We sell cameras and gadgets online and want a foldable camera quadcopter for people who film their holidays and hobbies. They carry it in a small bag, open it by hand without tools, and fly it from a phone. It should hold its place, return home by satellite position, and show lights at night.

It travels by parcel, often twice if the buyer changes his mind. It must therefore arrive unbroken, look finished out of the box, and survive clumsy first folding and hard landings. Rotor blades will break, and the owner must be able to change them with a simple hand tool. The battery comes out for charging and for separate transport.

| Need | Target or limit |
|---|---|
| Yearly volume | 50,000 |
| Folded size, blades included | 200 × 150 × 85 mm at most |
| Take-off mass | under 250 g, to stay in the lightest legal class |
| Hover time on a full charge | 25 min |
| Hover power | 40 W |
| Control and video range, open field | 500 m |
| Video | 1080p, stabilised, aimed from level to straight down |
| Push by hand on the end of an open arm | 15 N |
| Landing on one foot | 27 N, for an instant |
| Use | outdoors in dry weather, 0 to 35 °C |
| Battery transport | UN 38.3 |
| Memory card | microSD, 11 × 15 × 1 mm, changed without opening the body |
| Data lead | Micro-USB B plug |

---

## What 25 minutes and 250 g ask for

Hovering for 25 min at 40 W takes 16.7 Wh. Two high-voltage lithium pouch cells of 2,250 mAh in series give 7.6 V × 2.25 Ah = 17.1 Wh and weigh 66 g. That is over a quarter of the permitted mass, so the walls must be thin: 1.0 to 1.2 mm.

The budget is 248 g. With these walls I estimate about 280 g built, a weight of 2.75 N, and I size the drive for that.

The hard loads are on the arms. A front foot stands about 73 mm from its fold axis, so 27 N there gives 2.0 N m. A 15 N push on the end of a front arm, 87 mm out, gives 1.3 N m.

## Getting four arms past one body

The rotors are 122 mm across, on centres 174 mm apart sideways and 132 mm fore and aft. That leaves 10 mm between discs.

| Layout | Size to pack | Result |
|---|---|---|
| Fixed arms | 296 × 254 mm | Far too large |
| All arms swing level, pods side by side | 133 + 2 × 22 = 177 mm wide | Over 150 mm |
| Front arms swing back, rear arms flip under | 178 × 133 × 74 mm | Chosen |

The front arms turn 118° about vertical pins. The rear arms turn 176° about level axes skewed by 34°, and lie forward beneath them. The rear arms fold first. Each rotor has two freely pivoted blades, which stow side by side and give way when struck.

## Folds that stay open without a lock

A locking screw could be forgotten. Instead, a spring presses a follower against a face cam, whose ramp goes on 12° beyond each stop. At a front stop the spring gives about 25 N; with 0.036 mm of rise per degree that is 25 × 0.036 × 57.3 = 52 N mm. The motor's peak reaction is 15 N mm. At the rear, thrust helps: 1.55 N × 47 mm = 73 N mm toward the open stop.

The front arm stops on the back wall of the head. Contact ends within 10 mm of the pin, so a 15 N push puts over 130 N on that wall. A post and ribs lead it to the nose screw boss.

The rear stop is a peg about 5.8 mm from its axis. It takes 15 × 58 / 5.8 = 150 N on 1.25 × 2.3 mm, or 52 MPa.

A one-foot landing loads the front arm's two journals, 10 mm apart, with about 200 N each. A 2.95 mm pin held only at its threaded end would see 200 × 13.3 / 2.5 = 1,060 MPa. The top cover therefore has a collar round the pin's head.

## Lift and aim: what each axis needs

| Axis | Needs | Has |
|---|---|---|
| Rotor, hovering | 10 W, taken as 70 % efficient at 10,660 rpm: 10 × 0.7 / 1,116 rad/s = 6.3 mN m | 8 mN m rated |
| Rotors, full power | More than 2.75 N in all | 6.2 N at 16,000 rpm, an estimate to be tested |
| Camera yaw, roll, pitch | 1.0 mN m, allowing for 21 g at 5 mm off axis | 4 mN m rated, 6 peak |

The rotors are direct-drive outrunners. Gears would add mass and noise for a torque that a 16 mm stator already gives. Each 3 mm shaft runs in two 683 bearings in an aluminium tube.

Electronic stabilisation alone would crop the picture and could not look straight down. A three-axis gimbal does both. Its stops allow 110° down and 35° up. It stands on four silicone dampers, meant to let it swing at 60 Hz, well below the rotors' speed. Hollow skids under the tail keep the level gimbal about 5.5 mm off the ground.

## Battery, boards and air

The pack slides in from the tail and plugs straight into the motor board above it. A belly hatch would take the room of the main board and its heat sink. The motors' peak of 4 × 4.4 = 17.6 A, with up to 2 A for the electronics, crosses one 20 A connector. That leaves almost nothing spare, so a larger one, with fuses above the pack's present 20 A, or a lower current limit is needed. A grip guards the latch, so one pinch frees and draws the pack. The cells have 1.1 mm to swell into, 7 % of their thickness; their maker must say whether aged cells need a deeper pack.

The main board lies in the belly over a finned heat sink. Its tongue brings the card and USB sockets to the tail. Air enters by the front vents and leaves at the belly and tail. Slots in the top cover's tail serve the motor board.

## Pieces at 50,000 a year

This volume pays for steel moulds, so most pieces are injection moulded with draft and even walls.

| Pieces | Material | Process and what it asks |
|---|---|---|
| Middle shell, covers, carrier | PC-ABS | Moulded; slides for vents and eyes |
| Battery tray, lid | PC-ABS V0 | Moulded; flame-retardant round the cells |
| Arms, wire covers, legs, blades, hubs, rear hinge housings | PA6-GF30 | Moulded; arms are open channels, so that they leave the core |
| Hinge cams / followers | Acetal / PA6-GF30 | Moulded; unlike plastics slide on each other |
| Hinge pins, blade screws | 23MnB4 | Cold headed |
| Hinge springs | Spring steel | Coiled |
| Motor base, camera axle | 6061-T6 | Turned; the base has both bearing seats in one piece |
| Motor shaft | Stainless 303 | Turned, ground |
| Bell cap, heat sink | A380 | Die cast; the cap's bore and spigot are cut in one chucking |
| Yaw arm, yoke, gimbal plate | PA6-GF30 | Moulded |
| Camera housing and back, gimbal mount, motor caps | PC-ABS | Moulded |
| Eye rings, camera bezel | ABS | Moulded; the bezel is painted |
| Lenses, end caps, button, diffusers | PC | Moulded |
| Circuit boards | FR4 | Etched, reflowed |
| Feet, dampers | TPE, silicone | Moulded |

Bought: cells, motor stators and magnet rings, gimbal motors, bearings, camera and video modules, antennas, connectors, inserts and screws.

## Wires that fold with the arms

Three motor wires and two lamp wires run in each arm. At the front they wrap round the hinge barrel, fed by a slack loop in the head. At the rear they cross a chamber in the arm's root in one free loop. Each front leg holds a 31 mm strip antenna, away from the boards, with a coaxial lead through the arm.

## Building and mending

1. Build the motors. A tube backs the upper bearing's inner ring while the shaft enters, so the balls carry no press force.
2. Complete the arms with motors, lamps, legs and covers.
3. Set inserts, cams, followers and springs. Pin the front arms; screw in the rear arms with their housings.
4. Fit carrier, upper boards and gimbal, then the top cover.
5. Fit main board, heat sink and belly cover, then blades and battery.

The main board's cable sockets face down, in reach with the belly cover off. Two screws with a 1.5 mm hexagon release a rotor's hub and blades.

## Check against the brief

| Target | Verdict |
|---|---|
| Volume | The processes suit it, but capacity is not shown: moulds for 8 × 50,000 = 400,000 blades and lines for 200,000 motors must be worked out |
| Folded size | Met: 178 × 133 × 74 mm, against 200 × 150 × 85 mm |
| Under 250 g | Missed: about 280 g estimated. It must be sold in the heavier class unless over 30 g comes out before release, and whatever cooler motors add. The 30 g alone is nearly half the cells' 66 g, if they gave it: does the buyer put mass or flight time first? |
| 25 min | 17.1 Wh / 40 W = 25.7 min, but only to an empty pack; missed with a landing reserve, about 21 min. Keeping the reserve means hovering on 40 × 21 / 25 = 34 W, since larger cells would take hover power past 40 W. Coming down to 250 g without touching the cells gives 40 × (250 / 280)^1.5 = 34 W at best, as the electronics' share stays. That has no margin, so more efficient rotors are needed too |
| 40 W | To be tested |
| 500 m | To be tested |
| Video and aim | Camera and travel met, 1080p and 110° down for the 90° asked; steadiness to be tested |
| 15 N on an arm | To be tested; stops worked out above |
| 27 N on a foot | To be tested, above all the front pin and its collar |
| 0 to 35 °C | Missed on paper, and still to be tested. Estimates put the rotor motors and the motor, pack and lamp boards over their parts' limits. All must run cooler before release, above all the pack board, which sits beside the lithium cells; the motors will gain mass |
| UN 38.3 | To be tested; the pack has fuses and a protection circuit |
| Card and data lead | To be tested with a card and a plug; the tail has openings for both, 12.6 mm wide and 8.4 × 3.3 mm |
| Parcel transport | To be tested |
| Clumsy first folding | Not shown. A front arm folded first drives its leg into the open rear arm; the load on both must be worked out, and the order marked on the arms |
| Holding place, return home, night lights | To be tested; satellite antenna, flow camera and six lamps are in the model |

The model does not yet have the lighter build, the better rotors, the fold marks or the cooler motors and boards that this table calls for, nor the spare current capacity at the battery connector. The folded drone has no camera guard, so the carton must hold the body and leave the gimbal free. The motors are unsealed. The two nose lenses are dummies, and no obstacle sensing may be claimed. On the ground the camera has no room for its full roll.

design.py (build123d, millimetres) builds the pieces and their assembly, and ends with product, the parts list, where each made piece names the folder of its shop programs. Its other words: bodies: what moves as one, the first standing still; joins: how the copies of a body hold; joints: a tree, each at 0 in the pose drawn; stops: copies that meet at the end of a range; followers: pushed along until they touch; springs: their two ends; cables: drawn only; order: each copy with the way it comes from, and how far; show: about six seconds of the product at work; limbs: a latch, tab or flap that bends as part of its piece; yearly: how many are made in a year; spec: the ratings, loads, sizes and flows of such a product; drives: what moves each axis; tools: tool points with their payload; balances: it walks, flies, swims or balances. Part 1 of 3:

FILE: design.py
"""Folding camera quadcopter. Nose toward -y, the drone's left toward +x, front feet on z = 0."""
from functools import cache
from math import asin, atan2, cos, degrees, hypot, radians, sin, tan

from build123d import *


# ---- Mouldings and screws
WALL, SHELL, DRAFT, GAP = 1.0, 1.2, 0.7, 0.1
SCREW, SCREW_PILOT, SCREW_CLEAR, SCREW_BOSS, SCREW_WELL = 1.4, 1.2, 1.6, 3.2, 3.4  # thread-forming 1.4 mm screws
BOARD = 0.8

# ---- Body
RIM, CHIN, SEAM, SEAM_REAR, BELLY = 63.5, 48.2, 23, 26, 20
TRUNK, TRUNK_TAIL, TAPER_Y, TAIL = 23.3, 22.4, 40, 58
NOSE, NOSE_X, CHEEK, CHEEK_Y = -70.7, 18.7, 33.3, -55.5
CREASE, CROWN = 18, 0.5
ROOF = [(-73, 65.1, 0.28), (-50, 69.8, 0.29), (-24, 72.7, 0.3), (-12, 73.1, 0.38), (0, 73.0, 0.7), (16, 72.3, 0.9), (38, 70.6, 0.85), (61, 68.0, 0.65)]  # y, height of the crease, fall of the facet
SHOULDER_Y, WAIST_Y, ARCH = -15, 1, 65.4
BELLY_Y, BELLY_RAKE, SEAM_STEP = -21.4, 18, (2, 10)
VENT_X, VENT_PITCH, VENT_W, VENT_Z, VENT_SUNK = 8.7, 3.6, 1.7, (24.6, 38.5), 0.35
EYE, EYE_D, EYE_BOSS, EYE_LENS = (27.8, -62.2, 58), 7.6, 9.8, 4.2
BUTTON_Y, BUTTON_D, BUTTON_SEAT, BUTTON_TRAVEL, BUTTON_PLAY = 31, 8, 69.1, 0.25, 0.4
DOOR_Y, DOOR_Z, DOOR_TOP, DOOR_CORNER = 50, 54, 62.3, 2.4
LINE_W, LINE_DEPTH, ROOF_LINE_Y = 0.4, 0.2, 54.2  # panel lines
FLOOR, BAY, CARRIER, CARRIER_TOP, DECK = 40.5, 18, 60, 61.1, 64  # battery floor, half width of its bay, its roof, underside of the upper boards
CARRIER_SCREWS = [(s * x, y) for s in (1, -1) for x, y in ((20.2, -6), (20.2, 24), (20, 46.3))]
NOSE_SCREWS, NOSE_SCREW_Z = [(s * 25, -37) for s in (1, -1)], 59.5
TAIL_SCREWS, TAIL_SCREW_Z = [(s * 11.6, 46.5) for s in (1, -1)], 62.8
BELLY_SCREWS, BELLY_SCREW_Z = [(s * 18.6, y) for s in (1, -1) for y in (-14, 35)], 27
SINK_SCREWS, GYRO_SCREWS, MAIN_Z = [(s * 13, y) for s in (1, -1) for y in (-14, 14)], [(s * 13, 35) for s in (1, -1)], 34  # the inertial sensor lies between the rear four
VIDEO, PAD_H, PAD_FREE, SINK_FINS, FIN_H = (18, 20, 2.4), 0.75, 1, 6, 3.5  # the thermal pad is squeezed by a quarter
MOTOR_BOARD_SCREWS = [(s * 16, y) for s in (1, -1) for y in (9, 40)]
GNSS_SCREWS = [(s * 15, y) for s in (1, -1) for y in (-20.5, 0)]
SKIDS, SKID_Z, SKID_ROOT, SKID_SOLE = [(s * 16.6, 49) for s in (1, -1)], 8, (8.4, 14), (6.6, 7)  # they keep the gimbal 5.5 off the ground
FLOW_Y, CARD_SLOT, USB_SLOT, TONGUE_X = 30, 12.6, (8.4, 3.3), 9.3  # flow camera; a microSD card on the main board's tongue, and a Micro-USB B socket under it
BELLY_SLOTS, TAIL_SLOTS, TAIL_RIB = (1, 8, 15), (11.2, 14.6, 18), 8.4
ROOF_SLOTS, ROOF_SLOT = (2.4, 7.2, 12, 16.8), (3.4, 2.8)  # the air that cools the motor board leaves by these

# ---- Battery
PACK_WALL, PACK_X, PACK_Y, PACK_Z = 1.0, BAY - 0.3, -23, (FLOOR + 0.1, CARRIER - 0.3)
CELL = (32, 63, 8)  # two of them leave 1.1 under the lid to swell into
LATCH_W, LATCH_H, LATCH_TAPER, LATCH_ROOT, LATCH_Y, LATCH_END, LATCH_BARB, LATCH_LIFT, LATCH_WAY = 11, 1.45, 0.2, 43.5, 55, 62.5, 0.9, 6, 3.6
GRIP_END, GRIP_RIBS, LID_LIP = 63, (60.9, 62.3), (0.95, 0.9)  # width and depth of the lip by which the lid is bonded into the tray
PACK_BOARD_Y, PLUG_Y, PACK_LUGS = 47.5, 50, (-10, 30)

# ---- Arms
MOTOR_X, MOTOR_Y = 87, 66
FRONT_HINGE, FRONT_W, FRONT_TOP, FRONT_FOLD = (29.5, -19.5, 51.7), 11, 58.3, 118
FRONT_RIDGE = [(-7, 63.2, 63.2), (9, 63.2, 63.2), (20, 64.2, 66.8), (55, 62, 65), (59.5, 61.2, 61.8), (61.5, 59.3, 59.5), (63.2, FRONT_TOP, FRONT_TOP), (92, FRONT_TOP, FRONT_TOP)]  # along the arm, front and rear edge
REAR_HINGE, REAR_SKEW, REAR_W, REAR_TOP, REAR_FOLD, HIP_R = (28, 49, 35.2), -34, 9, 46.6, 176, 7.5
REAR_OFFSET, REAR_KNEE = 6, 33  # where the arm leaves the axis, and where its underside levels out
HIP_RING, RING_DEPTH, HIP_PORT = (5.0, 6.6), 10, 3.4  # chamber for the wires' loop, and the width of their port
HIP_PEG, PEG_H, HIP_SPIGOT = 22, 2.3, 9.8  # half angle and height of the stop peg
HOOD = [(22, 20), (26.6, 38.5), (32.6, 50.3), (29, 56.5)]
HOOD_Z = (43.1, 47.4, 50.2, 54)
HOUSING, HIP_WINDOW = (9.9, 8.6), 43.6  # shank of the rear hinge's housing, and where its window begins
HOUSING_EARS, EAR_R, EAR_H, EAR_PILOT = [(-7.6, -7.6), (-6.7, -14)], 2.55, 3.4, 0.6  # its two screws, whose bosses enter the ear as dowels
POD_R, POD_H, POD_BLEND, POD_DECK, POD_EDGE = 11.1, 11.2, 3, 1.2, 0.45
POD_SCREWS, LEG_FLANGE, LEG_SEATS = [(4, 7.05), (4, -7.05)], 1.6, (22, 135, -135, -22)  # screws beside the leg, and the angles of the ribs that it bears on
FRONT_COVER_SCREWS, REAR_COVER_SCREW = (16, 50), 17
TIP_LAMP, END_CAP = (7.2, 11.2, -8.7, 13.3), (7.6, 10.4, -5.6, 13.1)  # width, height, centre under the pod's top, mouth from the motor's axis
LAMP_SEAT, LAMP_BOARD, LAMP_RIB, HUB_LAMP_Z = 11.2, (5, 9), 4.2, -5.6
LEG_TOP, LEG_FOOT, LEG_LEAN, LEG_U, FOOT_H = (10.2, 10.6), (9, 9.4), 7, 4.6, 2.4
ANTENNA = (0.4, 5, 31)

# ---- Hinge set; heights from the mouth of the spring's socket. Cams, journals and shims run in PTFE-thickened silicone grease
CAM_D, CAM_PRESS, CAM_FLATS, CAM_FOOT, CAM_H, CAM_SEAT, CAM_R = 8, 0.08, 6.6, 1, 3.85, 4, 3.2  # the ramps lie within CAM_R; the rim round them is the hinge's second journal
CAM_LEAD, CAM_STEEP, CAM_PRELOAD, CAM_CREST = 0.036, 20, 12, 2  # mm a degree on the steep ramp; degrees of it before the stop, and beyond it; half the crest
FRONT_STROKE, REAR_STROKE, TOOTH_TIP = 1.4, 1.6, 4  # lift of the follower from stop to crest; half angle of its tooth's tip
FOLLOWER_D, FOLLOWER_FLATS, FOLLOWER_H, FOLLOWER_HUB, FOLLOWER_BACK = 7.8, 6.7, 1.2, (4.75, 2.2), -1.6  # its disc stays off the cam's rim to the foot of the ramps
SOCKET, SOCKET_FLOOR, JOURNAL, JOURNAL_PLAY, SHIM, HINGE_GAP, RUN = 8.3, 10.3, 1.7, 0.1, 0.5, 0.3, 0.2  # RUN: play of a moulded hole on its pin
PIN_D, PIN_PLAY, PIN_HEAD, PIN_THREAD, PIN_KEY, INSERT = 3, 0.05, (5, 1.2), (2, 3.6), (2, 1), (3, 4)  # the pin runs in a reamed hole
SPRING_D, SPRING_WIRE, SPRING_COILS, FRONT_FREE, REAR_FREE = 6.4, 0.8, 2.75, 9.6, 9.4  # 25 and 23 N at the stops: about 50 N mm on the steep ramp

# ---- Motor and rotor; heights from the top of the pod
BELL_D, BELL_BORE, BELL_Z = 20, 18.8, (0.3, 7.7)
BASE_D, BASE_H, BASE_PILOT, TUBE_D, TUBE_H, STATOR_SEAT, SHOULDER = 16, 2, 0.8, 8.4, 7, 3.2, 0.4
MOTOR_SCREWS, MOTOR_THREAD, MOTOR_PCD, LEAD_ANGLE, LEAD_HOLE = (0, 120, 240), 1.6, 12, 180, 2
BEARING, BEARING_PLAY = (3, 7, 3), 0.03  # bearing 683, bonded against its shoulder
STATOR_D, STATOR_H, SLOTS, POLES = 16, 3, 9, 12
SHAFT_D, SHAFT_BORE, SHAFT_Z, SHAFT_PRESS, CLIP_Z, CLIP_GROOVE = 3, 1.1, (-2.6, 12), 0.03, -1.6, (2.3, 0.7)
CAP_Z, CAP_PARTING, SPOKES, SPOKE_W = (6.4, 7.5, 9.9), 8.9, 8, 1.3
CAP_RIM, CAP_PLAY = 19.3, 0.03  # the magnet ring stops on the rim, and is bonded on a turned spigot under it
HUB_D, HUB_SLOT, HUB_TOP, GLOW_D, GLOW_H = 19, 12, 13.8, 9.3, 1.1
PIVOT_R, PIVOT_D, PIVOT_HEAD, PIVOT_THREAD, PIVOT_KEY = 7, 2.8, (3.6, 0.9), (2, 2.3), (1.5, 0.8)
PIVOT_RELIEF = (2.1, 0.5)  # counterbore in the cap for the run-out of the blade screw's thread
ROTOR_R, EYE_R, EYE_H, ROOT_DIMPLE = 61, 3.15, 1.9, (5.6, 1.2, 0.2)  # all blades alike, as long as clears the head and the tail
BLADE = [(3, -2.2, 2.2, 0, 0, 1.6), (5.5, -2.6, 2.5, 0, 0, 1.6), (9, -4.6, 4.2, -0.2, 0.2, 1.4), (13, -8.4, 5.8, -1.1, 1.6, 1.2), (18, -11.8, 6.4, -1.8, 2.6, 1.1),
         (30, -9.4, 5.8, -1.0, 2.6, 1.0), (42, -6.6, 5.0, 0.4, 2.8, 0.95), (55, -3.6, 4.0, 1.6, 2.8, 0.9)]  # from the pivot: trailing and leading edge, their heights, thickness
ROTOR_POSE = {"front left": (40, -18, -77), "front right": (100, -24, 86), "rear left": (345, -86, 80), "rear right": (206, 20, -84)}  # line of the pivots, fold of each blade

# ---- Gimbal
YAW_Y, PITCH_Y, GIMBAL_Z = -47, -51.5, 17
YAW_RANGE, ROLL_RANGE, PITCH_RANGE = 23, 35, (-110, 35)  # between the moulded stops; the user aims the camera within 20 degrees of yaw and -90 to 20 of pitch
MOUNT_D, MOUNT_Z, MOUNT_FLOOR, MOUNT_SCREWS = 23.5, (35.8, 43.3), 38.1, [(8.2, 0), (-8.2, 0)]
NECK_D, PLATE_Z, DAMPERS = 21.6, 53.2, [(s * 14, y) for s in (1, -1) for y in (-58, -37)]
DAMPER_D, DAMPER_WAIST, DAMPER_NECK, DAMPER_HEAD = 5.2, 2, 3, 4
GM_D, GM_H, GM_PILOT, GM_KEY, GM_SHAFT, GM_FLAT = 13, 5.8, (5.6, 1.5), 2.4, (3, 3.8), 1.2  # gimbal motor; pilot and shaft each have a flat
GM_THREAD, GM_SCREW = (1.6, 3.4), (3, 3.5, 0.5)  # in the shaft's end; length, head and head's height of its screw
YAW_ARM_W, YAW_ARM_Z, ROLL_Y = 9, (34.8, 37.8), -31.7
STOP_RIB, COLLAR_POCKET = (1.1, 1.4), (3.2, 7.7, 2.5)  # half height and depth of the pitch stop; radii and depth of the hollow in the camera's collars
YOKE_X, YOKE_BAR, YOKE_H = (15.6, 17.2), (-36.5, -34.9), 12
GATE_ROOM = 0.6  # between the roll motor and the end of the yoke's hub, which bears the gate's vestige
DRUM_D, DRUM_L, ROLL_CAP_L = 18, 7.6, 7
CAMERA = [(-63.6, 11.3, 9.4, 4.8), (-61.3, 12.2, 10, 4.8), (-42.5, 12.6, 10.3, 3)]  # y, half width, half height, corner
CAMERA_BACK, CAMERA_BOARD_Y, CAMERA_SCREWS = -40.3, -48, [(8.2, 5.6), (-8.2, -5.6)]
BACK_BEVEL, BACK_CORNER = 2, 4  # the camera's back swings clear of the screw heads on the yaw and roll shafts
BEZEL, BEZEL_W, LENS_D = (21, 17.4, 4.4), 1.2, 7  # lens barrel M7
IDLER, BOND, AXLE_BORE, AXLE_HEAD = (4, 9, 4), 0.1, 2.2, (5.4, 0.8)  # bearing 684

# ---- Worked out
FRONT_ANGLE = degrees(atan2(-MOTOR_Y - FRONT_HINGE[1], MOTOR_X - FRONT_HINGE[0]))
FRONT_L = hypot(MOTOR_Y + FRONT_HINGE[1], MOTOR_X - FRONT_HINGE[0])
HIP_AXIS = Vector(cos(radians(REAR_SKEW)), sin(radians(REAR_SKEW)), 0)
REAR_ROOT = Vector(REAR_HINGE) + HIP_AXIS * REAR_OFFSET
REAR_ANGLE = degrees(atan2(MOTOR_Y - REAR_ROOT.Y, MOTOR_X - REAR_ROOT.X))
REAR_L = hypot(MOTOR_Y - REAR_ROOT.Y, MOTOR_X - REAR_ROOT.X)
FRONT_FOOT, REAR_FOOT = FRONT_TOP - POD_H, REAR_TOP - POD_H
FRONT_PLACE = Pos(FRONT_HINGE[0], FRONT_HINGE[1], 0) * Rot(0, 0, FRONT_ANGLE)
REAR_PLACE = Pos(REAR_ROOT.X, REAR_ROOT.Y, 0) * Rot(0, 0, REAR_ANGLE)
HIP = Plane(REAR_HINGE, x_dir=Vector(0, 0, 1).cross(HIP_AXIS), z_dir=HIP_AXIS)  # x toward the open arm, y up
KNUCKLE = Plane(REAR_PLACE.inverse() * HIP.location)  # the same, on the arm
HIP_KEY = Plane(HIP.location * Rot(0, 0, 90))  # the flats of the rear hinge set lie level
EARS = [(s * p.X, p.Y) for s in (1, -1) for p in (HIP.from_local_coords((u, 0, v)) for u, v in HOUSING_EARS)]
MAIN_SCREWS = SINK_SCREWS + GYRO_SCREWS
LEDGE = FRONT_HINGE[2] - JOURNAL - HINGE_GAP  # under the front arm's barrel
SIDE, FACE = Plane.YZ, Plane.XZ  # sketches (y, z) along +x, and (x, z) along -y


# ================================================================ shapes that the pieces are built from
def slope(angle):
    return tan(radians(angle))


def polar(r, angle):
    return r * cos(radians(angle)), r * sin(radians(angle))


def both(half):
    """A whole outline from its +x half, which runs from nose to tail."""
    return [*half, *((-p[0], *p[1:]) for p in reversed(half))]


def oblong(w, h, r=0.0, at=(0, 0)):
    return [(at[0] + i * w / 2, at[1] + j * h / 2, r) for i, j in ((1, -1), (1, 1), (-1, 1), (-1, -1))]


def outline(points, inset=0.0, z=0.0, on=Plane.XY):
    """A closed wire through anticlockwise corners (x, y) or (x, y, radius), moved inward by inset."""
    corners = []
    for before, p, after in zip([points[-1], *points], points, [*points[1:], points[0]]):
        here = Vector(p[0], p[1], z)
        a, b = (here - Vector(*before[:2], z)).normalized(), (Vector(*after[:2], z) - here).normalized()
        turn = atan2(a.cross(b).Z, a.dot(b))
        inward = Vector(-a.Y - b.Y, a.X + b.X).normalized()
        here += inward * (inset / cos(turn / 2))
        if len(p) < 3 or not p[2]:
            corners.append([here])
            continue
        way = 1 if turn > 0 else -1
        r = max(p[2] - way * inset, 0.2)
        run = r * tan(abs(turn) / 2)
        corners.append([here - a * run, here + inward * (way * r * (1 / cos(turn / 2) - 1)), here + b * run])
    edges = []
    for corner, following in zip(corners, [*corners[1:], corners[0]]):
        if len(corner) == 3:
            edges.append(Edge.make_three_point_arc(*corner))
        if (following[0] - corner[-1]).length > 1e-5:
            edges.append(Edge.make_line(corner[-1], following[0]))
    return on.location * Wire(edges)


def stack(levels, on=Plane.XY):
    """A solid with straight flanks through levels of (height, corners, inset)."""
    return Solid.make_loft([outline(points, inset, z, on) for z, points, inset in levels], ruled=True)


def slab(points, wide, narrow, draft=DRAFT, inset=0.0, on=Plane.XY):
    """An outline drawn from its wide end to its narrow end, with draft."""
    if not draft:
        return Solid.extrude(Face(outline(points, inset, wide, on)), on.z_dir * (narrow - wide))
    return stack([(wide, points, inset), (narrow, points, inset + abs(narrow - wide) * slope(draft))], on)


def block(x, y, z):
    return Solid.make_box(abs(x[1] - x[0]), abs(y[1] - y[0]), abs(z[1] - z[0]), Plane((min(x), min(y), min(z))))


def peg(d, wide, narrow, at=(0, 0), draft=DRAFT, on=Plane.XY):
    """A round boss or core pin, d across at its wide end."""
    base = Plane(on.from_local_coords((*at, wide)), x_dir=on.x_dir, z_dir=on.z_dir * (1 if narrow > wide else -1))
    length = abs(narrow - wide)
    return Solid.make_cone(d / 2, d / 2 - length * slope(draft), length, base) if draft else Solid.make_cylinder(d / 2, length, base)


def boss(root, top, at, d=SCREW_BOSS, on=Plane.XY):
    """A screw boss, d across at its free end."""
    return peg(d + 2 * abs(top - root) * slope(0.6), root, top, at, 0.6, on)


def pilot(mouth, depth, at, on=Plane.XY):
    return peg(SCREW_PILOT, mouth, mouth + depth, at, 0.6, on)


def turned(profile, on=Plane.XY):
    """A body of revolution from (radius, height) corners."""
    return on.location * Solid.revolve(Face(outline(profile, on=Plane.XZ)), 360, Axis.Z)


def sector(radii, angles, z0, z1, on=Plane.XY, draft=0.0):
    less = abs(z1 - z0) * slope(draft)
    face = Face(outline([(radii[0], z0), (radii[1], z0), (radii[1] - less, z1), (radii[0] + less, z1)], on=Plane.XZ))
    return on.location * Solid.revolve(face, angles[1] - angles[0], Axis.Z).rotate(Axis.Z, angles[0])


def keyed(d, flats, wide, narrow, draft=0.5, on=Plane.XY):
    """A round plug with two flats."""
    return (peg(d, wide, narrow, draft=draft, on=on) & slab(oblong(flats, 2 * d), wide, narrow, draft, on=on)).solid()


def pair(*solids):
    """Features of the left side, and their mirror images."""
    return [*solids, *(s.mirror(Plane.YZ) for s in solids)]


def eased(rows, count):
    """Rows at even steps of their first number, on curves through the given ones that never overshoot."""
    rates = [[(v - u) / (b[0] - a[0]) for u, v in zip(a, b)] for a, b in zip(rows, rows[1:])]
    slopes = [rates[0], *([2 * p * q / (p + q) if p * q > 0 else 0 for p, q in zip(a, b)] for a, b in zip(rates, rates[1:])), rates[-1]]
    out = []
    for i in range(count):
        x = rows[0][0] + (rows[-1][0] - rows[0][0]) * i / (count - 1)
        k = min(sum(r[0] <= x for r in rows), len(rows) - 1) - 1
        h = rows[k + 1][0] - rows[k][0]
        t = (x - rows[k][0]) / h
        out.append([(1 + 2 * t) * (1 - t) ** 2 * a + t * (1 - t) ** 2 * h * p + t * t * (3 - 2 * t) * b + t * t * (t - 1) * h * q
                    for a, b, p, q in zip(rows[k], rows[k + 1], slopes[k], slopes[k + 1])])
    return out


def on_front_arm(u, v, fold=0):
    """Where a point of the left front arm lies in plan."""
    return tuple((FRONT_PLACE * Rot(0, 0, fold) * Pos(u, v)).position)[:2]


# ================================================================ body
def belly_front(z):
    return BELLY_Y - (z - BELLY) * slope(BELLY_RAKE)


def trunk_plan(z, tail=TAIL):
    less = (RIM - z) * slope(0.55)
    return both([(TRUNK - less, belly_front(min(z, CHIN + WALL)), 2.5), (TRUNK - less, TAPER_Y), (TRUNK - less + (TRUNK_TAIL - TRUNK) * (tail - TAPER_Y) / (TAIL - TAPER_Y), tail)])


def room_plan(z):
    """The trunk's inside is open at the tail, and leaves the front wall thicker for the vents' field."""
    return [(x, y + VENT_SUNK * (y < 0), *r) for x, y, *r in trunk_plan(z, 70)]


def head_plan(z):
    """The head undercuts toward the chin; its back wall is the front arm's open stop."""
    f, chin = (RIM - z) / (RIM - CHIN), 2.6 if z == CHIN else 0
    side, v = CHEEK - 1.0 * f - chin, -FRONT_W / 2 - 0.03 + (z - FRONT_FOOT) * slope(DRAFT)
    u = (side - on_front_arm(0, v)[0]) / cos(radians(FRONT_ANGLE))
    return both([(NOSE_X + 1.2 * f - chin / 3, NOSE + 4.6 * f + chin / 3, 2 + 6 * f), (side - 0.5, CHEEK_Y + 1.6 * f + chin / 3, 5), (side, on_front_arm(u, v)[1], 0.5), on_front_arm(-1, v)])


def head(inset=0.0, top=RIM):
    return stack([(CHIN + inset, head_plan(CHIN), inset), (CHIN + 4, head_plan(CHIN + 4), inset), (top, head_plan(RIM), inset)])


def trunk(inset=0.0, bottom=SEAM, top=RIM, tail=TAIL):
    return stack([(bottom, trunk_plan(bottom, tail), inset), (CHIN + WALL, trunk_plan(CHIN + WALL, tail), inset), (top, trunk_plan(RIM, tail), inset)])


def seam_profile(lift=0.0):
    """All that lies under the belly's seam, seen from the side."""
    return [(-60, 0), (90, 0), (90, SEAM_REAR + lift), (SEAM_STEP[1], SEAM_REAR + lift), (SEAM_STEP[0], SEAM + lift), (-60, SEAM + lift)]


@cache
def canopy(inset=0.0):
    """The crowned roof with its two creases, on walls that lean in from the rim."""
    sections = []
    for y, z, fall in eased(ROOF, 14):
        z, x = z - inset, CREASE - inset * fall / 2
        p = [Vector(a, y, b) for a, b in ((-38, 40), (38, 40), (38, z - (38 - x) * fall), (x, z), (0, z + CROWN), (-x, z), (-38, z - (38 - x) * fall))]
        sections.append(Wire([*(Edge.make_line(p[i], p[i + 1]) for i in (0, 1, 2)), Edge.make_three_point_arc(*p[3:6]), Edge.make_line(p[5], p[6]), Edge.make_line(p[6], p[0])]))
    plan = lambda head_in, side_in: both([(NOSE_X - head_in / 3, NOSE + head_in / 2, 2), (CHEEK - 0.5 - head_in, CHEEK_Y + head_in / 3, 5), (CHEEK + 0.3 - head_in, SHOULDER_Y, 3),
                                          (TRUNK - side_in, WAIST_Y, 10), (TRUNK - side_in, TAPER_Y), (TRUNK_TAIL - side_in, TAIL - head_in, 4)])
    walls = stack([(RIM - inset, plan(0, 0), inset), (RIM + 11, plan(2.6, 0.5), inset)])
    return (walls & Solid.make_loft(sections)).solid()


def arches():
    """Where the front arms swing under the shoulders."""
    return pair(slab([(-29.2, RIM - 1), (-2, RIM - 1), (-4, ARCH, 1), (-27.6, ARCH, 1)], TRUNK + 0.4, 40, 0, on=SIDE))


def heading_at(a, b):
    """A place at a, with its x toward b."""
    return Plane((*a, 0), x_dir=Vector(b) - Vector(a), z_dir=(0, 0, 1)).location


def journal_webs():
    """Collar of the left front hinge's journal, a lintel over its arch, and webs that lead its load to the roof and the screw boss"""
    (x, y), foot = NOSE_SCREWS[0], NOSE_SCREW_Z + WALL + 0.4
    web = lambda *levels: stack([(z, oblong(end - start, 1.2 + 2 * (z - foot) * slope(0.6), 0, ((start + end) / 2, 0)), 0) for z, start, end in levels])
    collar = slab(oblong(7.6, 11, 2.4, (FRONT_HINGE[0] - 1, FRONT_HINGE[1])), 75, RIM + 0.3)
    lintel = slab(oblong(3.6, 24, 0.6, (CHEEK - 2.6, FRONT_HINGE[1] - 7)), 75, ARCH + 0.05)
    return [collar, lintel, heading_at((x, y), (x + 2.5, y + 14.5)) * web((foot, -2.4, 4), (ARCH + 0.1, -7, 14.8), (75, -12, 15)), Pos(x, y) * web((foot, -3, 3), (RIM + 0.4, -5, 6.4), (75, -16, 12)),
            FRONT_PLACE * web((ARCH, -9, -3), (75, -22, -3))]


def roof_slots():
    """Air outlets in the cover's tail"""
    w, h = ROOF_SLOT
    return pair(*(slab([(x - w / 2, RIM - 1), (x + w / 2, RIM - 1), (x + w / 2 - 0.2, RIM + h, 0.6), (x - w / 2 + 0.2, RIM + h, 0.6)], 4 - TAIL, -TAIL - 2, 0, on=FACE) for x in ROOF_SLOTS))


@cache
def make_top_cover():
    with BuildPart() as p:
        add(canopy())
        add(canopy(WALL + 0.05), mode=Mode.SUBTRACT)
        line = block((-TRUNK_TAIL + 1.4, TRUNK_TAIL - 1.4), (ROOF_LINE_Y, ROOF_LINE_Y + LINE_W), (RIM + 2.5, 80)) - Pos(0, 0, -LINE_DEPTH) * canopy()
        add([*arches(), *roof_slots(), line.solid()], mode=Mode.SUBTRACT)
        # screw bosses, journals of the front hinges, button guide and locating lips
        inside = [*(boss(75, NOSE_SCREW_Z + WALL, at, SCREW_BOSS + 0.8) for at in NOSE_SCREWS), *pair(boss(75, ARCH, FRONT_HINGE[:2], 7.3), *journal_webs()), *(boss(75, TAIL_SCREW_Z + WALL, at, SCREW_BOSS + 1) for at in TAIL_SCREWS),
                  boss(75, BUTTON_SEAT + BUTTON_PLAY, (0, BUTTON_Y), BUTTON_D + 2.2)]
        lips = [*pair(*(slab(oblong(1.9, 6, 0, (TRUNK - 1.35, y)), 75, RIM, 0.5) for y in (15, 34))), slab(oblong(16, 2, 0, (0, NOSE + 1.65)), 75, RIM, 0.5)]
        above = block((-50, 50), (-80, 80), (RIM + 0.2, 80)) - canopy(WALL / 2)
        add([*(s - above for s in inside + lips), *pair(boss(ARCH + 0.05, FRONT_HINGE[2] + SOCKET_FLOOR + SHIM + 0.2, FRONT_HINGE[:2], 7.2))])
        add([*pair(*(slab(oblong(0.95, 5.7, 0, (TRUNK - 1.7, y)), RIM + 0.1, RIM - 1.4, 1) for y in (15, 34))), slab(oblong(15.7, 0.95, 0, (0, NOSE + 2.1)), RIM + 0.1, RIM - 1.2, 1)])
        add([*(pilot(NOSE_SCREW_Z + WALL, 4.6, at) for at in NOSE_SCREWS), *(pilot(TAIL_SCREW_Z + WALL, 4.6, at) for at in TAIL_SCREWS),
             *pair(peg(PIN_HEAD[0] + RUN + 0.05, 61, 66.5, FRONT_HINGE[:2])), peg(BUTTON_D + 0.1, 75, 68, (0, BUTTON_Y), 0.6)], mode=Mode.SUBTRACT)
    return p.part


def eye_plane():
    return Plane(EYE, x_dir=(1, 0, 0), z_dir=(0, -1, 0))


def eye_bore():
    r = EYE_D / 2
    return turned([(0, -9), (r - 0.75, -9), (r - 0.6, -2), (r, -2), (r + 0.03, 0), (r + 1.2, 6), (0, 6)], eye_plane())


def hinge_notch():
    """Room for the left front arm's barrel and wires."""
    hx, hy, _ = FRONT_HINGE
    return slab([(21, hy - 7), on_front_arm(3.4, -8), on_front_arm(7, -7.2), on_front_arm(7, -4), (hx, hy + 5.9), (21, hy + 5.9)], RIM + 1, LEDGE, 0.6)


def hip_window():
    """The left hinge housing rises into it, and the belly cover closes it from below"""
    return slab([(HIP_WINDOW - 0.3, SEAM), (70, SEAM), (70, FLOOR - WALL), (HIP_WINDOW, FLOOR - WALL, 2)], 20, 24, 0, on=SIDE)


def door_opening():
    """Where the battery's tail fills the walls; its upper corner is round."""
    return slab([(DOOR_Y + DOOR_CORNER + 0.3, RIM + 1), (DOOR_Y + DOOR_CORNER + 0.3, DOOR_TOP), (DOOR_Y, DOOR_TOP, DOOR_CORNER), (DOOR_Y, DOOR_Z, 0.4), (70, DOOR_Z), (70, RIM + 1)], -30, 30, 0, on=SIDE)


def vent_panel():
    """The sunk field round the left vents."""
    (z0, z1), x0, x1 = VENT_Z, VENT_X - VENT_W - 0.2, VENT_X + 3 * VENT_PITCH + VENT_W - 0.3
    field = slab([(x0, z0 - 0.9, 1), (x1, z0 - 0.9, 1), (x1, z1 + 1.3, 2), (x0, z1 - 2.5, 2)], 33, 19, 0, on=FACE)
    return (field & slab([(-40, SEAM), (belly_front(SEAM) + VENT_SUNK, SEAM), (belly_front(CHIN) + VENT_SUNK, CHIN), (-40, CHIN)], 0, 30, 0, on=SIDE)).solid()


def vent_slots(depth):
    """Four upright slots in the belly's left front corner."""
    (z0, z1), r = VENT_Z, VENT_W / 2
    return [slab(oblong(VENT_W, z1 - z0 - 1.2 * (3 - k), r, (VENT_X + k * VENT_PITCH, (z0 + z1) / 2 - 0.6 * (3 - k))), 31, depth, 0.6, on=FACE) for k in range(4)]


def ahead_of_floor():
    return slab([(-60, SEAM - 2), (-19.2, SEAM - 2), (-18, FLOOR + 1), (-60, FLOOR + 1)], -30, 30, 0, on=SIDE)


def air_shaft():
    """The open well between the vents and the battery floor"""
    return (stack([(SEAM - 1, room_plan(SEAM - 1), SHELL + 0.06), (FLOOR + 0.5, room_plan(FLOOR + 0.5), SHELL + 0.04)]) & ahead_of_floor()).solid()


def hood_core():
    """The hollow under the left hood"""
    rim, top = [(23.4, 36.5), (25.3, 39), (31, 50.3), (28.2, 55.4), (23.4, 56.6)], [(23.5, 45), (24.2, 46), (26.2, 52), (24.9, 55.2), (23.5, 55.8)]
    return stack([(HOOD_Z[0] - 0.5, rim, 0), (HOOD_Z[1] - 0.6, rim, 0.08), (HOOD_Z[1] + 1.7, top, 0)])


def hinge_socket(on):
    """Journal on the cam's rim, keyed room for follower and spring with a lead-in, and the pin's bearing in its floor."""
    r, d, flats = (CAM_D + JOURNAL_PLAY) / 2, FOLLOWER_D + RUN, FOLLOWER_FLATS + RUN
    lead_in = peg(d, 0.1, -0.4, draft=0, on=on) & stack([(0.1, oblong(flats + 0.7, 2 * d), 0), (-0.4, oblong(flats - 0.1, 2 * d), 0)], on)
    return [turned([(0, 0), (r, 0), (r, JOURNAL - 0.25), (r + 0.35, JOURNAL + 0.1), (0, JOURNAL + 0.1)], on), lead_in.solid(), keyed(d, flats, 0.1, -SOCKET, on=on), peg(PIN_D, 0, -SOCKET_FLOOR - 0.5, draft=0, on=on)]


def cam_seat(on):
    """Seat of the cam, which is pressed in and keyed by its foot, and the hole for the pin's heat-set insert."""
    r, face, foot = (CAM_D - CAM_PRESS) / 2, JOURNAL + HINGE_GAP, CAM_SEAT - CAM_FOOT
    return [turned([(0, face - 0.1), (r + 0.3, face - 0.1), (r, face + 0.2), (r, foot + 0.05), (0, foot + 0.05)], on), keyed(CAM_D - 0.3, CAM_FLATS - CAM_PRESS / 2, foot, CAM_SEAT, on=on),
            peg(INSERT[0] + 0.02, CAM_SEAT, CAM_SEAT + INSERT[1] + 0.5, draft=0.6, on=on)]


def front_hinge_plane(turn):
    return Plane(FRONT_HINGE, x_dir=(*polar(1, FRONT_ANGLE + turn), 0), z_dir=(0, 0, -1))


def wall_between(a, b, thick, top):
    """A rib on the chin's floor."""
    length = (Vector(b) - Vector(a)).length
    return heading_at(a, b) * slab(oblong(length, thick, 0, (length / 2, 0)), CHIN + 0.5, top, 0.6)


def stop_bracing():
    """Behind the left front arm's stop: a post, a sill to the hinge, and walls that lead its load to the screw boss"""
    column, corner, low = NOSE_SCREWS[0], on_front_arm(7.6, -6.4), FRONT_HINGE[2] - HINGE_GAP - 0.05
    post = FRONT_PLACE * slab([(5.6, -9.6), (11, -9.6), (11, -5), (5.6, -5)], CHIN + 0.5, RIM - 0.3, 1)
    sill = FRONT_PLACE * slab([(-1, -9.4), (9, -9.4), (9, -5), (-1, -5)], CHIN + 0.5, low, 1)
    walls = [wall_between(corner, column, 2.2, NOSE_SCREW_Z + 0.8), wall_between(column, (34, column[1] - 3), 1.4, NOSE_SCREW_Z), wall_between(column, on_front_arm(0.5, -7), 1.6, low + 1.5)]
    return [(piece & head(WALL / 2)).solid() for piece in (post, sill, *walls)]


def hip_ribs():
    """Under the floor: from the wall over the left housing's two bosses to the middle, and a post on the main board's tongue"""
    (a, b), low = EARS[:2], REAR_HINGE[2] + EAR_H / 2 + GAP
    ribs = [heading_at(p, q) * slab(oblong((Vector(q) - Vector(p)).length, 1.3, 0, ((Vector(q) - Vector(p)).length / 2, 0)), FLOOR - 0.5, low)
            for p, q in (((TRUNK - 1, HIP_WINDOW - 0.9), a), (a, b), (b, (-0.1, b[1])))]
    return [*ribs, slab(oblong(1.2, 3, 0, (TAIL_RIB, TAIL - 2.4)), FLOOR - 0.5, MAIN_Z + BOARD + 0.05)]


@cache
def make_middle_shell():
    hx, hy, hz = FRONT_HINGE
    with BuildPart() as p:
        add([head(), trunk()])
        # a hood over each rear hinge
        rim = [HOOD[0], (*HOOD[1], 8), (*HOOD[2], 2.5), HOOD[3], (24, TAIL), (20, TAIL), (20, HOOD[0][1])]
        top = [(21.6, 42), (22.2, 48, 8), (22.9, 54, 2.5), (22.3, HOOD[3][1]), (21.6, TAIL), (20, TAIL), (20, 42)]
        cove = [(a[0] + 0.56 * (b[0] - a[0]), a[1] + 0.56 * (b[1] - a[1]), *a[2:]) for a, b in zip(rim, top)]
        hood = stack([(HOOD_Z[0], rim, 0.3), (HOOD_Z[1], rim, 0), (HOOD_Z[2], cove, 0), (HOOD_Z[3], top, 0)])
        add(pair(hood))
        add(pair(peg(EYE_BOSS + 0.2, -7, 0, draft=1, on=eye_plane())))
        # ledges of the front hinges; the tail of each is the folded arm's stop
        stop = [on_front_arm(u, FRONT_W / 2 + 0.03, FRONT_FOLD) for u in (5.5, 10)]
        ledge = [(22.5, hy - 5.3), (hx, hy - 5.3), (hx - 2, hy + 4.6), stop[0], (22.5, stop[0][1] + 1)]
        tail = [(22.5, stop[0][1]), *stop, (22.5, stop[1][1] + 3)]
        add(pair(peg(FRONT_W - 0.2, LEDGE, hz - CAM_SEAT - WALL, (hx, hy)), slab(ledge, LEDGE, FRONT_FOOT + 0.3), slab(tail, hz - HINGE_GAP, FRONT_FOOT + 0.2),
                 peg(2 * INSERT[0] + 0.2, CHIN, hz - CAM_SEAT - INSERT[1] - 1.5, (hx, hy))))
        # rooms above and under the battery floor
        upper = stack([(FLOOR, room_plan(FLOOR), SHELL + 0.03), (CHIN + WALL, room_plan(CHIN + WALL), SHELL + 0.01), (RIM + 1, room_plan(RIM), SHELL - 0.02)])
        lower = stack([(SEAM - 1, trunk_plan(SEAM - 1, 70), SHELL - 0.1), (FLOOR - WALL, trunk_plan(FLOOR - WALL, 70), SHELL + 0.25)])
        add([head(SHELL, RIM + 0.01), upper, (lower - ahead_of_floor()).solid(), air_shaft()], mode=Mode.SUBTRACT)
        add(slab(seam_profile(), -30, 30, 0, on=SIDE), mode=Mode.SUBTRACT)
        # columns, guide ribs, bosses, and the bracing of the front arms' stops
        columns = [boss(FLOOR - 0.5, CARRIER, at, 3.7) + slab(oblong(2.4, 2.4, 0, (at[0] + 1.4, at[1])), FLOOR - 0.5, CARRIER, 0.5) for at in CARRIER_SCREWS[:3]]
        guide = slab(oblong(4.4, 1.2, 0, (BAY + 2.15, 9)), FLOOR - 0.5, FLOOR + 7, 0.5)
        webs = [slab(oblong(2.8, 1.1, 0, (x + 2.3, y)), FLOOR - 0.5, BELLY_SCREW_Z + WALL + 0.5, 0.5) for x, y in BELLY_SCREWS[:2]]
        add(pair(*(c.solid() for c in columns), guide, *webs, *stop_bracing(), *hip_ribs()))
        add([*(boss(FLOOR - 0.5, BELLY_SCREW_Z + WALL, at) for at in BELLY_SCREWS), *(boss(FLOOR - 0.5, MAIN_Z + BOARD, at) for at in MAIN_SCREWS),
             *(boss(FLOOR - 0.5, REAR_HINGE[2] + EAR_H / 2 - EAR_PILOT, at) for at in EARS),
             *(boss(CHIN + 0.5, NOSE_SCREW_Z + WALL, at, SCREW_WELL + 2) for at in NOSE_SCREWS)])
        add([*(pilot(CARRIER, -5, at) for at in CARRIER_SCREWS), *(pilot(BELLY_SCREW_Z + WALL, 5, at) for at in BELLY_SCREWS), *(pilot(MAIN_Z + BOARD, 4.7, at) for at in MAIN_SCREWS),
             *(pilot(REAR_HINGE[2] + 1, 4.4, at) for at in EARS),
             *(peg(SCREW_WELL + 0.3, CHIN - 1, NOSE_SCREW_Z, at) for at in NOSE_SCREWS), *(peg(SCREW_CLEAR, NOSE_SCREW_Z - 1, RIM, at, 0) for at in NOSE_SCREWS)], mode=Mode.SUBTRACT)
        # windows in the floors: air, screwdriver, latch, cables, gimbal and dampers
        through = [*(oblong(19, 17, 3, (0, y)) for y in (-5, 15, 35)), oblong(LATCH_W - 0.6, 3.1, 0.4, (0, LATCH_Y - 1.4)), *(oblong(3, 11, 1, (s * 19.9, y)) for s in (1, -1) for y in (16.5,)),
                   *(oblong(3, 4.4, 1, (s * 19.9, 39.6)) for s in (1, -1))]
        add([*(slab(w, FLOOR + 0.01, FLOOR - WALL - 0.01, 0) for w in through), *(peg(4.6, FLOOR + 0.01, FLOOR - WALL - 0.01, at, 0) for at in TAIL_SCREWS),
             peg(NECK_D + 2, CHIN - 1, CHIN + 2, (0, YAW_Y), 0), *(peg(DAMPER_NECK, CHIN - 1, CHIN + 2, at, 0) for at in DAMPERS)], mode=Mode.SUBTRACT)
        # hinges, with the ways for the arms' wires
        add(pair(hinge_notch(), *cam_seat(front_hinge_plane(FRONT_FOLD / 2)), hip_window()), mode=Mode.SUBTRACT)
        # hollows of the hoods, battery door, eyes and vents
        add([*pair(hood_core(), eye_bore(), *vent_slots(19), vent_panel()), door_opening()], mode=Mode.SUBTRACT)
        # panel lines round the eyes and down the belly's sides
        panel = [(-49.5, 51.4, 4), (-49.5, 62.9, 2), (-68, 62.9), (-68, 51.4)]
        line = slab(panel, 24.5, 40, 0, on=SIDE) - slab(panel, 24, 41, 0, 0.35, on=SIDE) - head(0.2) - peg(EYE_BOSS + 0.8, -8, 4, draft=0, on=eye_plane())
        add(pair(*(s for s in line.solids() if s.volume > 1), slab([(-7.7, SEAM - 1), (-7.3, SEAM - 1), (-7.3, CHIN - 1), (-7.7, CHIN - 1)], TRUNK - 0.45, 25, 0, on=SIDE)), mode=Mode.SUBTRACT)
    return p.part


def belly_tub(inset=0.0):
    back = TAIL + 0.15 + WALL
    plan = lambda z: [(x, y, 2.5 if y < 0 else 0.6) if abs(y - TAPER_Y) > 1 else (x, y) for x, y, *_ in trunk_plan(z, back - (FLOOR - z) * slope(0.55) + 0.2)]
    return stack([(BELLY + inset, plan(BELLY), inset * 0.6 + 0.9), (BELLY + 1.2 + inset / 2, plan(BELLY + 1.2), inset), (FLOOR - GAP + inset, plan(FLOOR), inset)])


def tail_slots():
    """Air outlets, and the ways to the memory card and the USB socket"""
    notch = lambda x, w, z: slab([(x - w / 2, z, 0.6), (x + w / 2, z, 0.6), (x + w / 2 + 0.2, FLOOR + 1), (x - w / 2 - 0.2, FLOOR + 1)], -TAIL + 2, -TAIL - 2.4, 0, on=FACE)
    return [*pair(*(notch(x, 1.6, 28) for x in TAIL_SLOTS)), notch(0, CARD_SLOT, MAIN_Z + 0.3), notch(0, USB_SLOT[0], MAIN_Z - USB_SLOT[1])]


def belly_seam():
    """The cover's upper edge, from the nose to the tail wall; it rises under the rear hinges."""
    sill = REAR_HINGE[2] - HOUSING[1] / 2 - 0.05
    return [(SEAM_STEP[0], SEAM), (SEAM_STEP[1], SEAM_REAR), (HIP_WINDOW - 0.1, SEAM_REAR), (HIP_WINDOW, sill), (TAIL + 0.1, sill)]


def skid(at, inset=0.0):
    """A hollow rear foot"""
    return stack([(SKID_Z + inset, oblong(*SKID_SOLE, 3, at), inset), (BELLY + 0.5 + inset, oblong(*SKID_ROOT, 3.6, (at[0], at[1] - 1.5)), inset)])


@cache
def make_belly_cover():
    with BuildPart() as p:
        add([belly_tub(), *(skid(at) for at in SKIDS)])
        add([belly_tub(WALL), *(skid(at, WALL) for at in SKIDS)], mode=Mode.SUBTRACT)
        add(slab([(-60, SEAM), *belly_seam(), (TAIL + 0.25, 60), (-60, 60)], -30, 30, 0, on=SIDE), mode=Mode.SUBTRACT)
        # screw wells, locating lips, ribs under the main board's tongue, air outlets and the flow camera's window
        add([boss(BELLY + 0.5, BELLY_SCREW_Z + WALL, at, SCREW_WELL + 2) for at in BELLY_SCREWS])
        add(pair(*(s for y, z in ((-4, SEAM), (22, SEAM_REAR)) for s in (slab(oblong(1.8, 6, 0, (TRUNK - 1.9, y)), BELLY + 0.9, z, 0.5), slab(oblong(0.95, 5.8, 0, (TRUNK - 2, y)), z - 0.1, z + 1.4, 1)))))
        gusset = ((BELLY + 0.5, 1.2, TAIL - 5, TAIL - 0.2), (BELLY + 2, 1.17, TAIL - 4.8, TAIL + 0.7), (MAIN_Z - 0.05, 0.92, TAIL - 3, TAIL + 0.8))  # height, thickness, front, back
        add(pair(stack([(z, oblong(w, back - front, 0, (TAIL_RIB, (front + back) / 2)), 0) for z, w, front, back in gusset])))
        add([*(peg(SCREW_WELL + 0.2, BELLY - 1, BELLY_SCREW_Z, at) for at in BELLY_SCREWS), *(peg(SCREW_CLEAR, BELLY, 30, at, 0) for at in BELLY_SCREWS),
             *(slab(oblong(26, 2.6, 1.3, (0, y)), BELLY - 1, BELLY + 2, 0) for y in BELLY_SLOTS), peg(8, BELLY - 1, BELLY + 2, (0, FLOW_Y), 0), *tail_slots()], mode=Mode.SUBTRACT)
    return p.part


@cache
def make_carrier():
    """Roof of the battery bay, which carries the upper boards"""
    with BuildPart() as p:
        plan = both([(BAY, -24, 2), (BAY, -9, 0.5), (21.9, -9, 1), (21.9, -3, 1), (BAY, -3, 0.5), (BAY, 21, 0.5), (21.9, 21, 1), (21.9, 27, 1), (BAY, 27, 0.5), (BAY, 43.3, 0.5), (21.6, 43.3, 1), (21.5, 49.4, 1), (9, 49.4, 1), (9, 43, 1)])
        add(slab(plan, CARRIER, CARRIER_TOP, 1))
        add([*(boss(CARRIER + 0.5, DECK, at) for at in MOTOR_BOARD_SCREWS + GNSS_SCREWS), *(boss(CARRIER + 0.5, TAIL_SCREW_Z + WALL, at, SCREW_WELL + 1.9) for at in TAIL_SCREWS)])
        add([*(slab(oblong(22, 17, 3, (0, y)), CARRIER - 1, CARRIER + 2, 0) for y in (-11, 10, 31)), *(pilot(DECK, CARRIER - DECK, at) for at in MOTOR_BOARD_SCREWS + GNSS_SCREWS),
             *(peg(SCREW_WELL, CARRIER - 0.1, TAIL_SCREW_Z, at) for at in TAIL_SCREWS), *(peg(SCREW_CLEAR, CARRIER - 1, 66, at, 0) for at in TAIL_SCREWS + CARRIER_SCREWS)], mode=Mode.SUBTRACT)
    return p.part


@cache
def make_eye_ring():
    """Stepped surround of a nose lens; its face is at z = 0."""
    r, lens = EYE_D / 2 - 0.04, EYE_LENS / 2
    with BuildPart() as p:
        add(turned([(lens - 0.6, -4.6), (r - 0.72, -4.6), (r - 0.68, -2), (r - 0.02, -2), (r, -0.3), (r - 0.3, 0), (r - 0.9, 0), (r - 1.1, -0.5), (lens + 0.13, -0.9), (lens + 0.1, -2.4), (lens - 0.56, -2.4)]))
    return p.part


@cache
def make_eye_lens():
    """A dummy: there is no sensor behind it."""
    with BuildPart() as p:
        with BuildSketch(Plane.XZ):
            with BuildLine():
                Polyline((0.3, 1.9), (0, 1.9), (0, 0), (EYE_LENS / 2, 0), (EYE_LENS / 2 - 0.02, 1.1))
                RadiusArc((EYE_LENS / 2 - 0.02, 1.1), (0.3, 1.9), -3.1)
            make_face()
        revolve(axis=Axis.Z)
    return p.part


SWITCH_TOP = DECK + BOARD + 1.7

@cache
def make_button():
    """A lit cap, flush with the roof; it stands on the switch, and its flange has play under the cover, so that no tolerance holds the switch down."""
    r = BUTTON_D / 2 - 0.2
    with BuildPart() as p:
        add(turned([(0, SWITCH_TOP), (0.9, SWITCH_TOP), (1, 70.2), (r - 1.05, 70.2), (r - 1, BUTTON_SEAT - WALL), (r + 1, BUTTON_SEAT - WALL), (r + 0.98, BUTTON_SEAT), (r, BUTTON_SEAT), (r - 0.04, 71.6, 0.3), (0, 71.8)]))
    return p.part


# ================================================================ battery
def latch_pocket():
    """The room that the latch is lifted into; it is open only to the outside."""
    z = PACK_Z[0] + LATCH_H
    ends = ((LATCH_ROOT, 0, z, z + 1), (LATCH_END + 1, 0.4, z - LATCH_TAPER, PACK_Z[0] + LATCH_WAY + 0.3))
    return stack([(-y, oblong(LATCH_W + 2 + more, high - low, 0, (0, (low + high) / 2)), 0) for y, more, low, high in ends], FACE)


@cache
def make_battery_tray():
    (z0, z1), end = PACK_Z, 56.6
    with BuildPart() as p:
        plan = both([(PACK_X, PACK_Y, 2), (PACK_X, end)])
        add(slab(plan, z1 - WALL, z0, 0.5))
        add(slab(both([(PACK_X, PACK_Y, 2), (PACK_X, 70)]), z1, z0 + WALL, 0.5, PACK_WALL), mode=Mode.SUBTRACT)
        # lugs that locate the lid, slots for the protection board, and a sill that closes the floor against the lid's tail
        add(pair(*(slab(oblong(0.96, 5, 0, (PACK_X - 0.5, y)), z1 - WALL - 0.2, z1, 1) for y in PACK_LUGS)))
        add(pair(*(slab(oblong(2, 1.1, 0, (PACK_X - 1.5, y)), z0 + 0.5, z0 + 12, 0.5) for y in (PACK_BOARD_Y - BOARD - 0.6, PACK_BOARD_Y + 0.6))))
        add(block((1.1 - PACK_X, PACK_X - 1.1), (end - 1, TAIL + 0.15), (z0, z0 + WALL)))
        # latch: a tongue of the floor with a barb, lifted by its ribbed end, under a hood that shuts it off from the cells' terminals
        hood = ((LATCH_ROOT - 0.9, LATCH_H + 1.9), (TAIL - 0.05, LATCH_WAY + 0.9))
        add(stack([(-y, [(-LATCH_W / 2 - 2.15, z0 + 0.5), (LATCH_W / 2 + 2.15, z0 + 0.5), (LATCH_W / 2 + 2.1, z0 + high), (-LATCH_W / 2 - 2.1, z0 + high)], 0) for y, high in hood], FACE))
        add(slab(oblong(LATCH_W, LATCH_END - end, 0.8, (0, (LATCH_END + end) / 2)), z0 + LATCH_H, z0, 0))
        add([latch_pocket(), *pair(slab(oblong(1, 20, 0.45, (LATCH_W / 2 + 0.5, LATCH_ROOT + 10)), z0 - 1, z0 + LATCH_H + 0.5, 0))], mode=Mode.SUBTRACT)
        add(slab([(LATCH_Y - 2.7, z0 + 0.1), (LATCH_Y - 0.5, z0 - LATCH_BARB), (LATCH_Y, z0 - LATCH_BARB), (LATCH_Y, z0 + 0.1)], -LATCH_W / 2 + 0.8, LATCH_W / 2 - 0.8, 0, on=SIDE))
        add([slab(oblong(LATCH_W - 2, 0.8, 0.3, (0, y - 0.4)), z0 + 0.1, z0 - 0.4, 15) for y in GRIP_RIBS])
    return p.part


def door_plan(tail):
    return both([(TRUNK - 0.55, DOOR_Y + 0.2), (TRUNK_TAIL, tail, 4)])


@cache
def make_battery_lid():
    """The pack's lid, whose rear end is the drone's tail."""
    z0, z1 = PACK_Z
    with BuildPart() as p:
        add(stack([(DOOR_Z + 0.2, door_plan(TAIL + 0.6), -0.05), (RIM - 0.2, door_plan(TAIL), 0.05)]))
        corner = [(DOOR_Y - 1, DOOR_Z + 1), (DOOR_Y + 0.2, DOOR_Z + 1), (DOOR_Y + 0.2, DOOR_TOP - 0.2, DOOR_CORNER - 0.2), (DOOR_Y + DOOR_CORNER + 0.5, DOOR_TOP - 0.2), (DOOR_Y + DOOR_CORNER + 0.5, RIM), (DOOR_Y - 1, RIM)]
        add(slab(corner, -30, 30, 0, on=SIDE), mode=Mode.SUBTRACT)
        add(slab(both([(TRUNK - 0.55, 40), (TRUNK_TAIL, TAIL, 4)]), RIM, z1, inset=WALL + 0.05), mode=Mode.SUBTRACT)
        add(slab(both([(TRUNK - 0.55, 40), (TRUNK_TAIL, TAIL + 0.3, 4)]), DOOR_Z, z1 - WALL, inset=WALL), mode=Mode.SUBTRACT)
        add(slab(both([(PACK_X, PACK_Y, 2), (PACK_X, DOOR_Y + 1)]), z1 - WALL, z1, 1))
        skirt = lambda x, front, back: both([(x, front), (x, back)])
        add([stack([(z0 + 0.1, skirt(20.65, 56.9, TAIL + 1.35), 0), (DOOR_Z + 0.2, skirt(20.8, 56.74, TAIL + 0.65), 0)]),
             stack([(DOOR_Z + 0.2, skirt(20.8, 56.74, 57.5), 0), (z1 - WALL, skirt(20.8, 56.69, 57.4), 0)])])
        add(stack([(z0, skirt(PACK_X - 1, 54, TAIL + 0.3), 0), (DOOR_Z + 0.2, skirt(PACK_X - 1.2, 54, TAIL - 0.5), 0), (z1 - WALL, skirt(PACK_X - 1.3, 54, TAIL - 0.8), 0)]), mode=Mode.SUBTRACT)
        # a ribbed grip guards the latch: thumb on it and finger under the tongue, one pinch frees and draws the pack
        grip = lambda front: oblong(LATCH_W + 4, GRIP_END - front, 0.6, (0, (GRIP_END + front) / 2))
        add([slab(grip(TAIL + 0.5), z0 + 0.1, z0 + LATCH_WAY + WALL, 1), slab(grip(TAIL + 1.8), z0 + 0.1, z0 - 1.2, 1),
             *(slab(oblong(LATCH_W + 1, 0.8, 0.3, (0, y)), z0 + LATCH_WAY + 0.9, z0 + LATCH_WAY + WALL + 0.5, 15) for y in GRIP_RIBS)])
        # way for the latch, the socket's hole, notches for the lugs, and the lip
        add([slab(oblong(LATCH_W + 1.8, 14, 0, (0, TAIL)), z0 - 2, z0 + LATCH_WAY, 2), slab(oblong(12.1, 5.1, 0, (0, PLUG_Y + 2.7)), z1 + 0.1, z1 - WALL - 0.1, 0),
             *pair(*(slab(oblong(2.1, 5.2, 0, (PACK_X, y)), z1 + 0.1, z1 - WALL - 0.1, 0) for y in PACK_LUGS))], mode=Mode.SUBTRACT)
        lip = lambda end, more, draft: slab(both([(PACK_X, PACK_Y, 2), (PACK_X, end)]), z1 - 0.5, z1 - WALL - LID_LIP[1], draft, PACK_WALL + 0.02 + more)
        add(lip(TAIL - 1.5, 0, 1) - lip(TAIL + 3, LID_LIP[0], -1))
    return p.part


# ================================================================ arms
def pod_plan(width, length):
    """Corners from the arm's front side round the motor pod to its rear side."""
    reach = 180 - degrees(asin((width / 2 + POD_BLEND) / (POD_R + POD_BLEND)))
    blend = length + polar(POD_R + POD_BLEND, reach)[0] + POD_BLEND * slope((reach - 90) / 2)
    rounds = [polar(POD_R / cos(radians(reach / 3)), k * reach * 2 / 3) for k in (-1, 0, 1)]
    return [(blend, -width / 2, POD_BLEND), *((length + x, y, POD_R) for x, y in rounds), (blend, width / 2, POD_BLEND)]


def lamp_boss():
    w, h, z, mouth = TIP_LAMP
    oval = lambda more: oblong(w + 2 + more, h + 2 + more * 0.6, w / 2 + 0.9, (0, FRONT_TOP + z))
    return stack([(FRONT_L + 8.6, oval(3), 0), (FRONT_L + mouth - 1.6, oval(0.2), 0), (FRONT_L + mouth, oval(0), 0)], SIDE)


def pod_bosses(length, top, flange):
    seat = top - POD_H + flange
    return [(boss(top - 0.5, seat, (length + u, v)) + peg(2.6, top - 0.5, seat, (length + u * 1.15, v * 1.15), 0.6)).solid() for u, v in POD_SCREWS]


def pod_holes(length, top, flange):
    """Pilot of the motor base, its screws and leads, and the screws of the leg or cover"""
    at = lambda angle: (length + polar(MOTOR_PCD / 2, angle)[0], polar(MOTOR_PCD / 2, angle)[1])
    return [peg(TUBE_D + 0.1, top + 1, top - 2, (length, 0), 0), *(peg(MOTOR_THREAD + RUN, top + 1, top - 2, at(a), 0) for a in MOTOR_SCREWS), peg(LEAD_HOLE + 0.3, top + 1, top - 2, at(LEAD_ANGLE), 0),
            *(pilot(top - POD_H + flange, 5, (length + u, v)) for u, v in POD_SCREWS)]


def pod_edge(length, top):
    """The chamfer round the pod's top."""
    profile = [(POD_R - POD_EDGE - 0.4, top + 0.1), (POD_R + 0.3, top - POD_EDGE - 0.5), (POD_R + 0.3, top + 0.1)]
    return Pos(length, 0) * Solid.revolve(Face(outline(profile, on=Plane.XZ)), 270, Axis.Z).rotate(Axis.Z, -135)


def lamp_seat():
    w, h, z, _ = TIP_LAMP
    return slab(oblong(w + 0.1, h + 0.1, w / 2 + 0.05, (0, FRONT_TOP + z)), FRONT_L + 15, FRONT_L + LAMP_SEAT, 0.5, on=SIDE)


def front_ridge(drop=0.0):
    """All that lies under the front arm's sloping top."""
    across = lambda a, b: [(-14, 30), (14, 30), *((v, (a + b) / 2 + (b - a) * v / FRONT_W - drop) for v in (14, -14))]
    return stack([(u - drop * 0.6 * (50 < u < 70), across(a, b), 0) for u, a, b in FRONT_RIDGE], SIDE)


def front_room(inset=WALL):
    plan = [(5.8, -FRONT_W / 2), *pod_plan(FRONT_W, FRONT_L), (5.8, FRONT_W / 2)]
    return (slab(plan, FRONT_FOOT - 0.01, 70, inset=inset) & front_ridge(inset * POD_DECK / WALL)).solid()


def front_wire_way():
    """It leads the wires out along the barrel, pointing away from the arm's stop"""
    return slab([(2.8, -7), (6.6, -7), (6.6, -4.3), (8.6, -3.2), (8.6, -1.2), (5.3, -1.2), (4.5, -2.4), (2.8, -4.2)], FRONT_FOOT - 1, FRONT_HINGE[2] + 4)


@cache
def make_front_arm_left():
    """Along +x from its hinge; a channel, open below, from the hinge barrel to the motor pod."""
    r, mouth = FRONT_W / 2, FRONT_HINGE[2]
    with BuildPart() as p:
        add(slab([(-r, -r, r), *pod_plan(FRONT_W, FRONT_L), (-r, r, r)], FRONT_FOOT, 70))
        add(front_ridge(), mode=Mode.INTERSECT)
        fillet([e for e in p.edges() if e.bounding_box().min.Z > 61 and abs(e.center().Y) > 4 and 9 < e.center().X < 59.5], 0.7)
        add(lamp_boss() - block((0, FRONT_L + LAMP_SEAT - WALL), (-9, 9), (30, FRONT_FOOT)))
        add([front_room(), slab(oblong(20, 20, 0, (-4.2, 0)), FRONT_FOOT - 1, mouth - JOURNAL), pod_edge(FRONT_L, FRONT_TOP)], mode=Mode.SUBTRACT)
        seats = [Pos(FRONT_L, 0) * Rot(0, 0, a) * slab(oblong(2.2, 1.2, 0, (POD_R - 1.7, 0)), FRONT_TOP - 0.5, FRONT_FOOT + LEG_FLANGE, 0.6) for a in LEG_SEATS]
        add([*pod_bosses(FRONT_L, FRONT_TOP, LEG_FLANGE), *seats, *(boss(z, FRONT_FOOT + WALL, (u, 0)) for u, z in zip(FRONT_COVER_SCREWS, (64.3, 63.2)))])
        hinge = Plane((0, 0, mouth), x_dir=(1, 0, 0), z_dir=(0, 0, -1))
        add([*hinge_socket(hinge), peg(7.8, 64, mouth + SOCKET_FLOOR), *pod_holes(FRONT_L, FRONT_TOP, LEG_FLANGE), *(pilot(FRONT_FOOT + WALL, 5, (u, 0)) for u in FRONT_COVER_SCREWS),
             lamp_seat(), slab(oblong(2.8, 7.8, 1, (0, FRONT_TOP + TIP_LAMP[2])), FRONT_L + 12, FRONT_L + 9, on=SIDE),
             front_wire_way()], mode=Mode.SUBTRACT)
    return p.part


def other_hand(piece):
    with BuildPart() as p:
        add(piece)
        mirror(about=Plane.XZ, mode=Mode.REPLACE)
    return p.part


@cache
def make_front_arm_right():
    return other_hand(make_front_arm_left())


def rear_profile():
    """The rear arm seen along its hinge: a round root that rises to the pod."""
    z = REAR_HINGE[2]
    return [(-HIP_R, -HIP_R, HIP_R), (1.5, -HIP_R), (REAR_KNEE, REAR_FOOT - z), (70, REAR_FOOT - z), (70, REAR_TOP - z), (26, REAR_TOP - z), (9, HIP_R + 1.5), (6, HIP_R), (-HIP_R, HIP_R, HIP_R)]


def rear_side(points, inset=0.0, span=(-12, 75)):
    return slab(points, *span, 0, inset, KNUCKLE)


def on_knuckle(x, z):
    return tuple(KNUCKLE.from_local_coords((x, 0, z)))[:2]
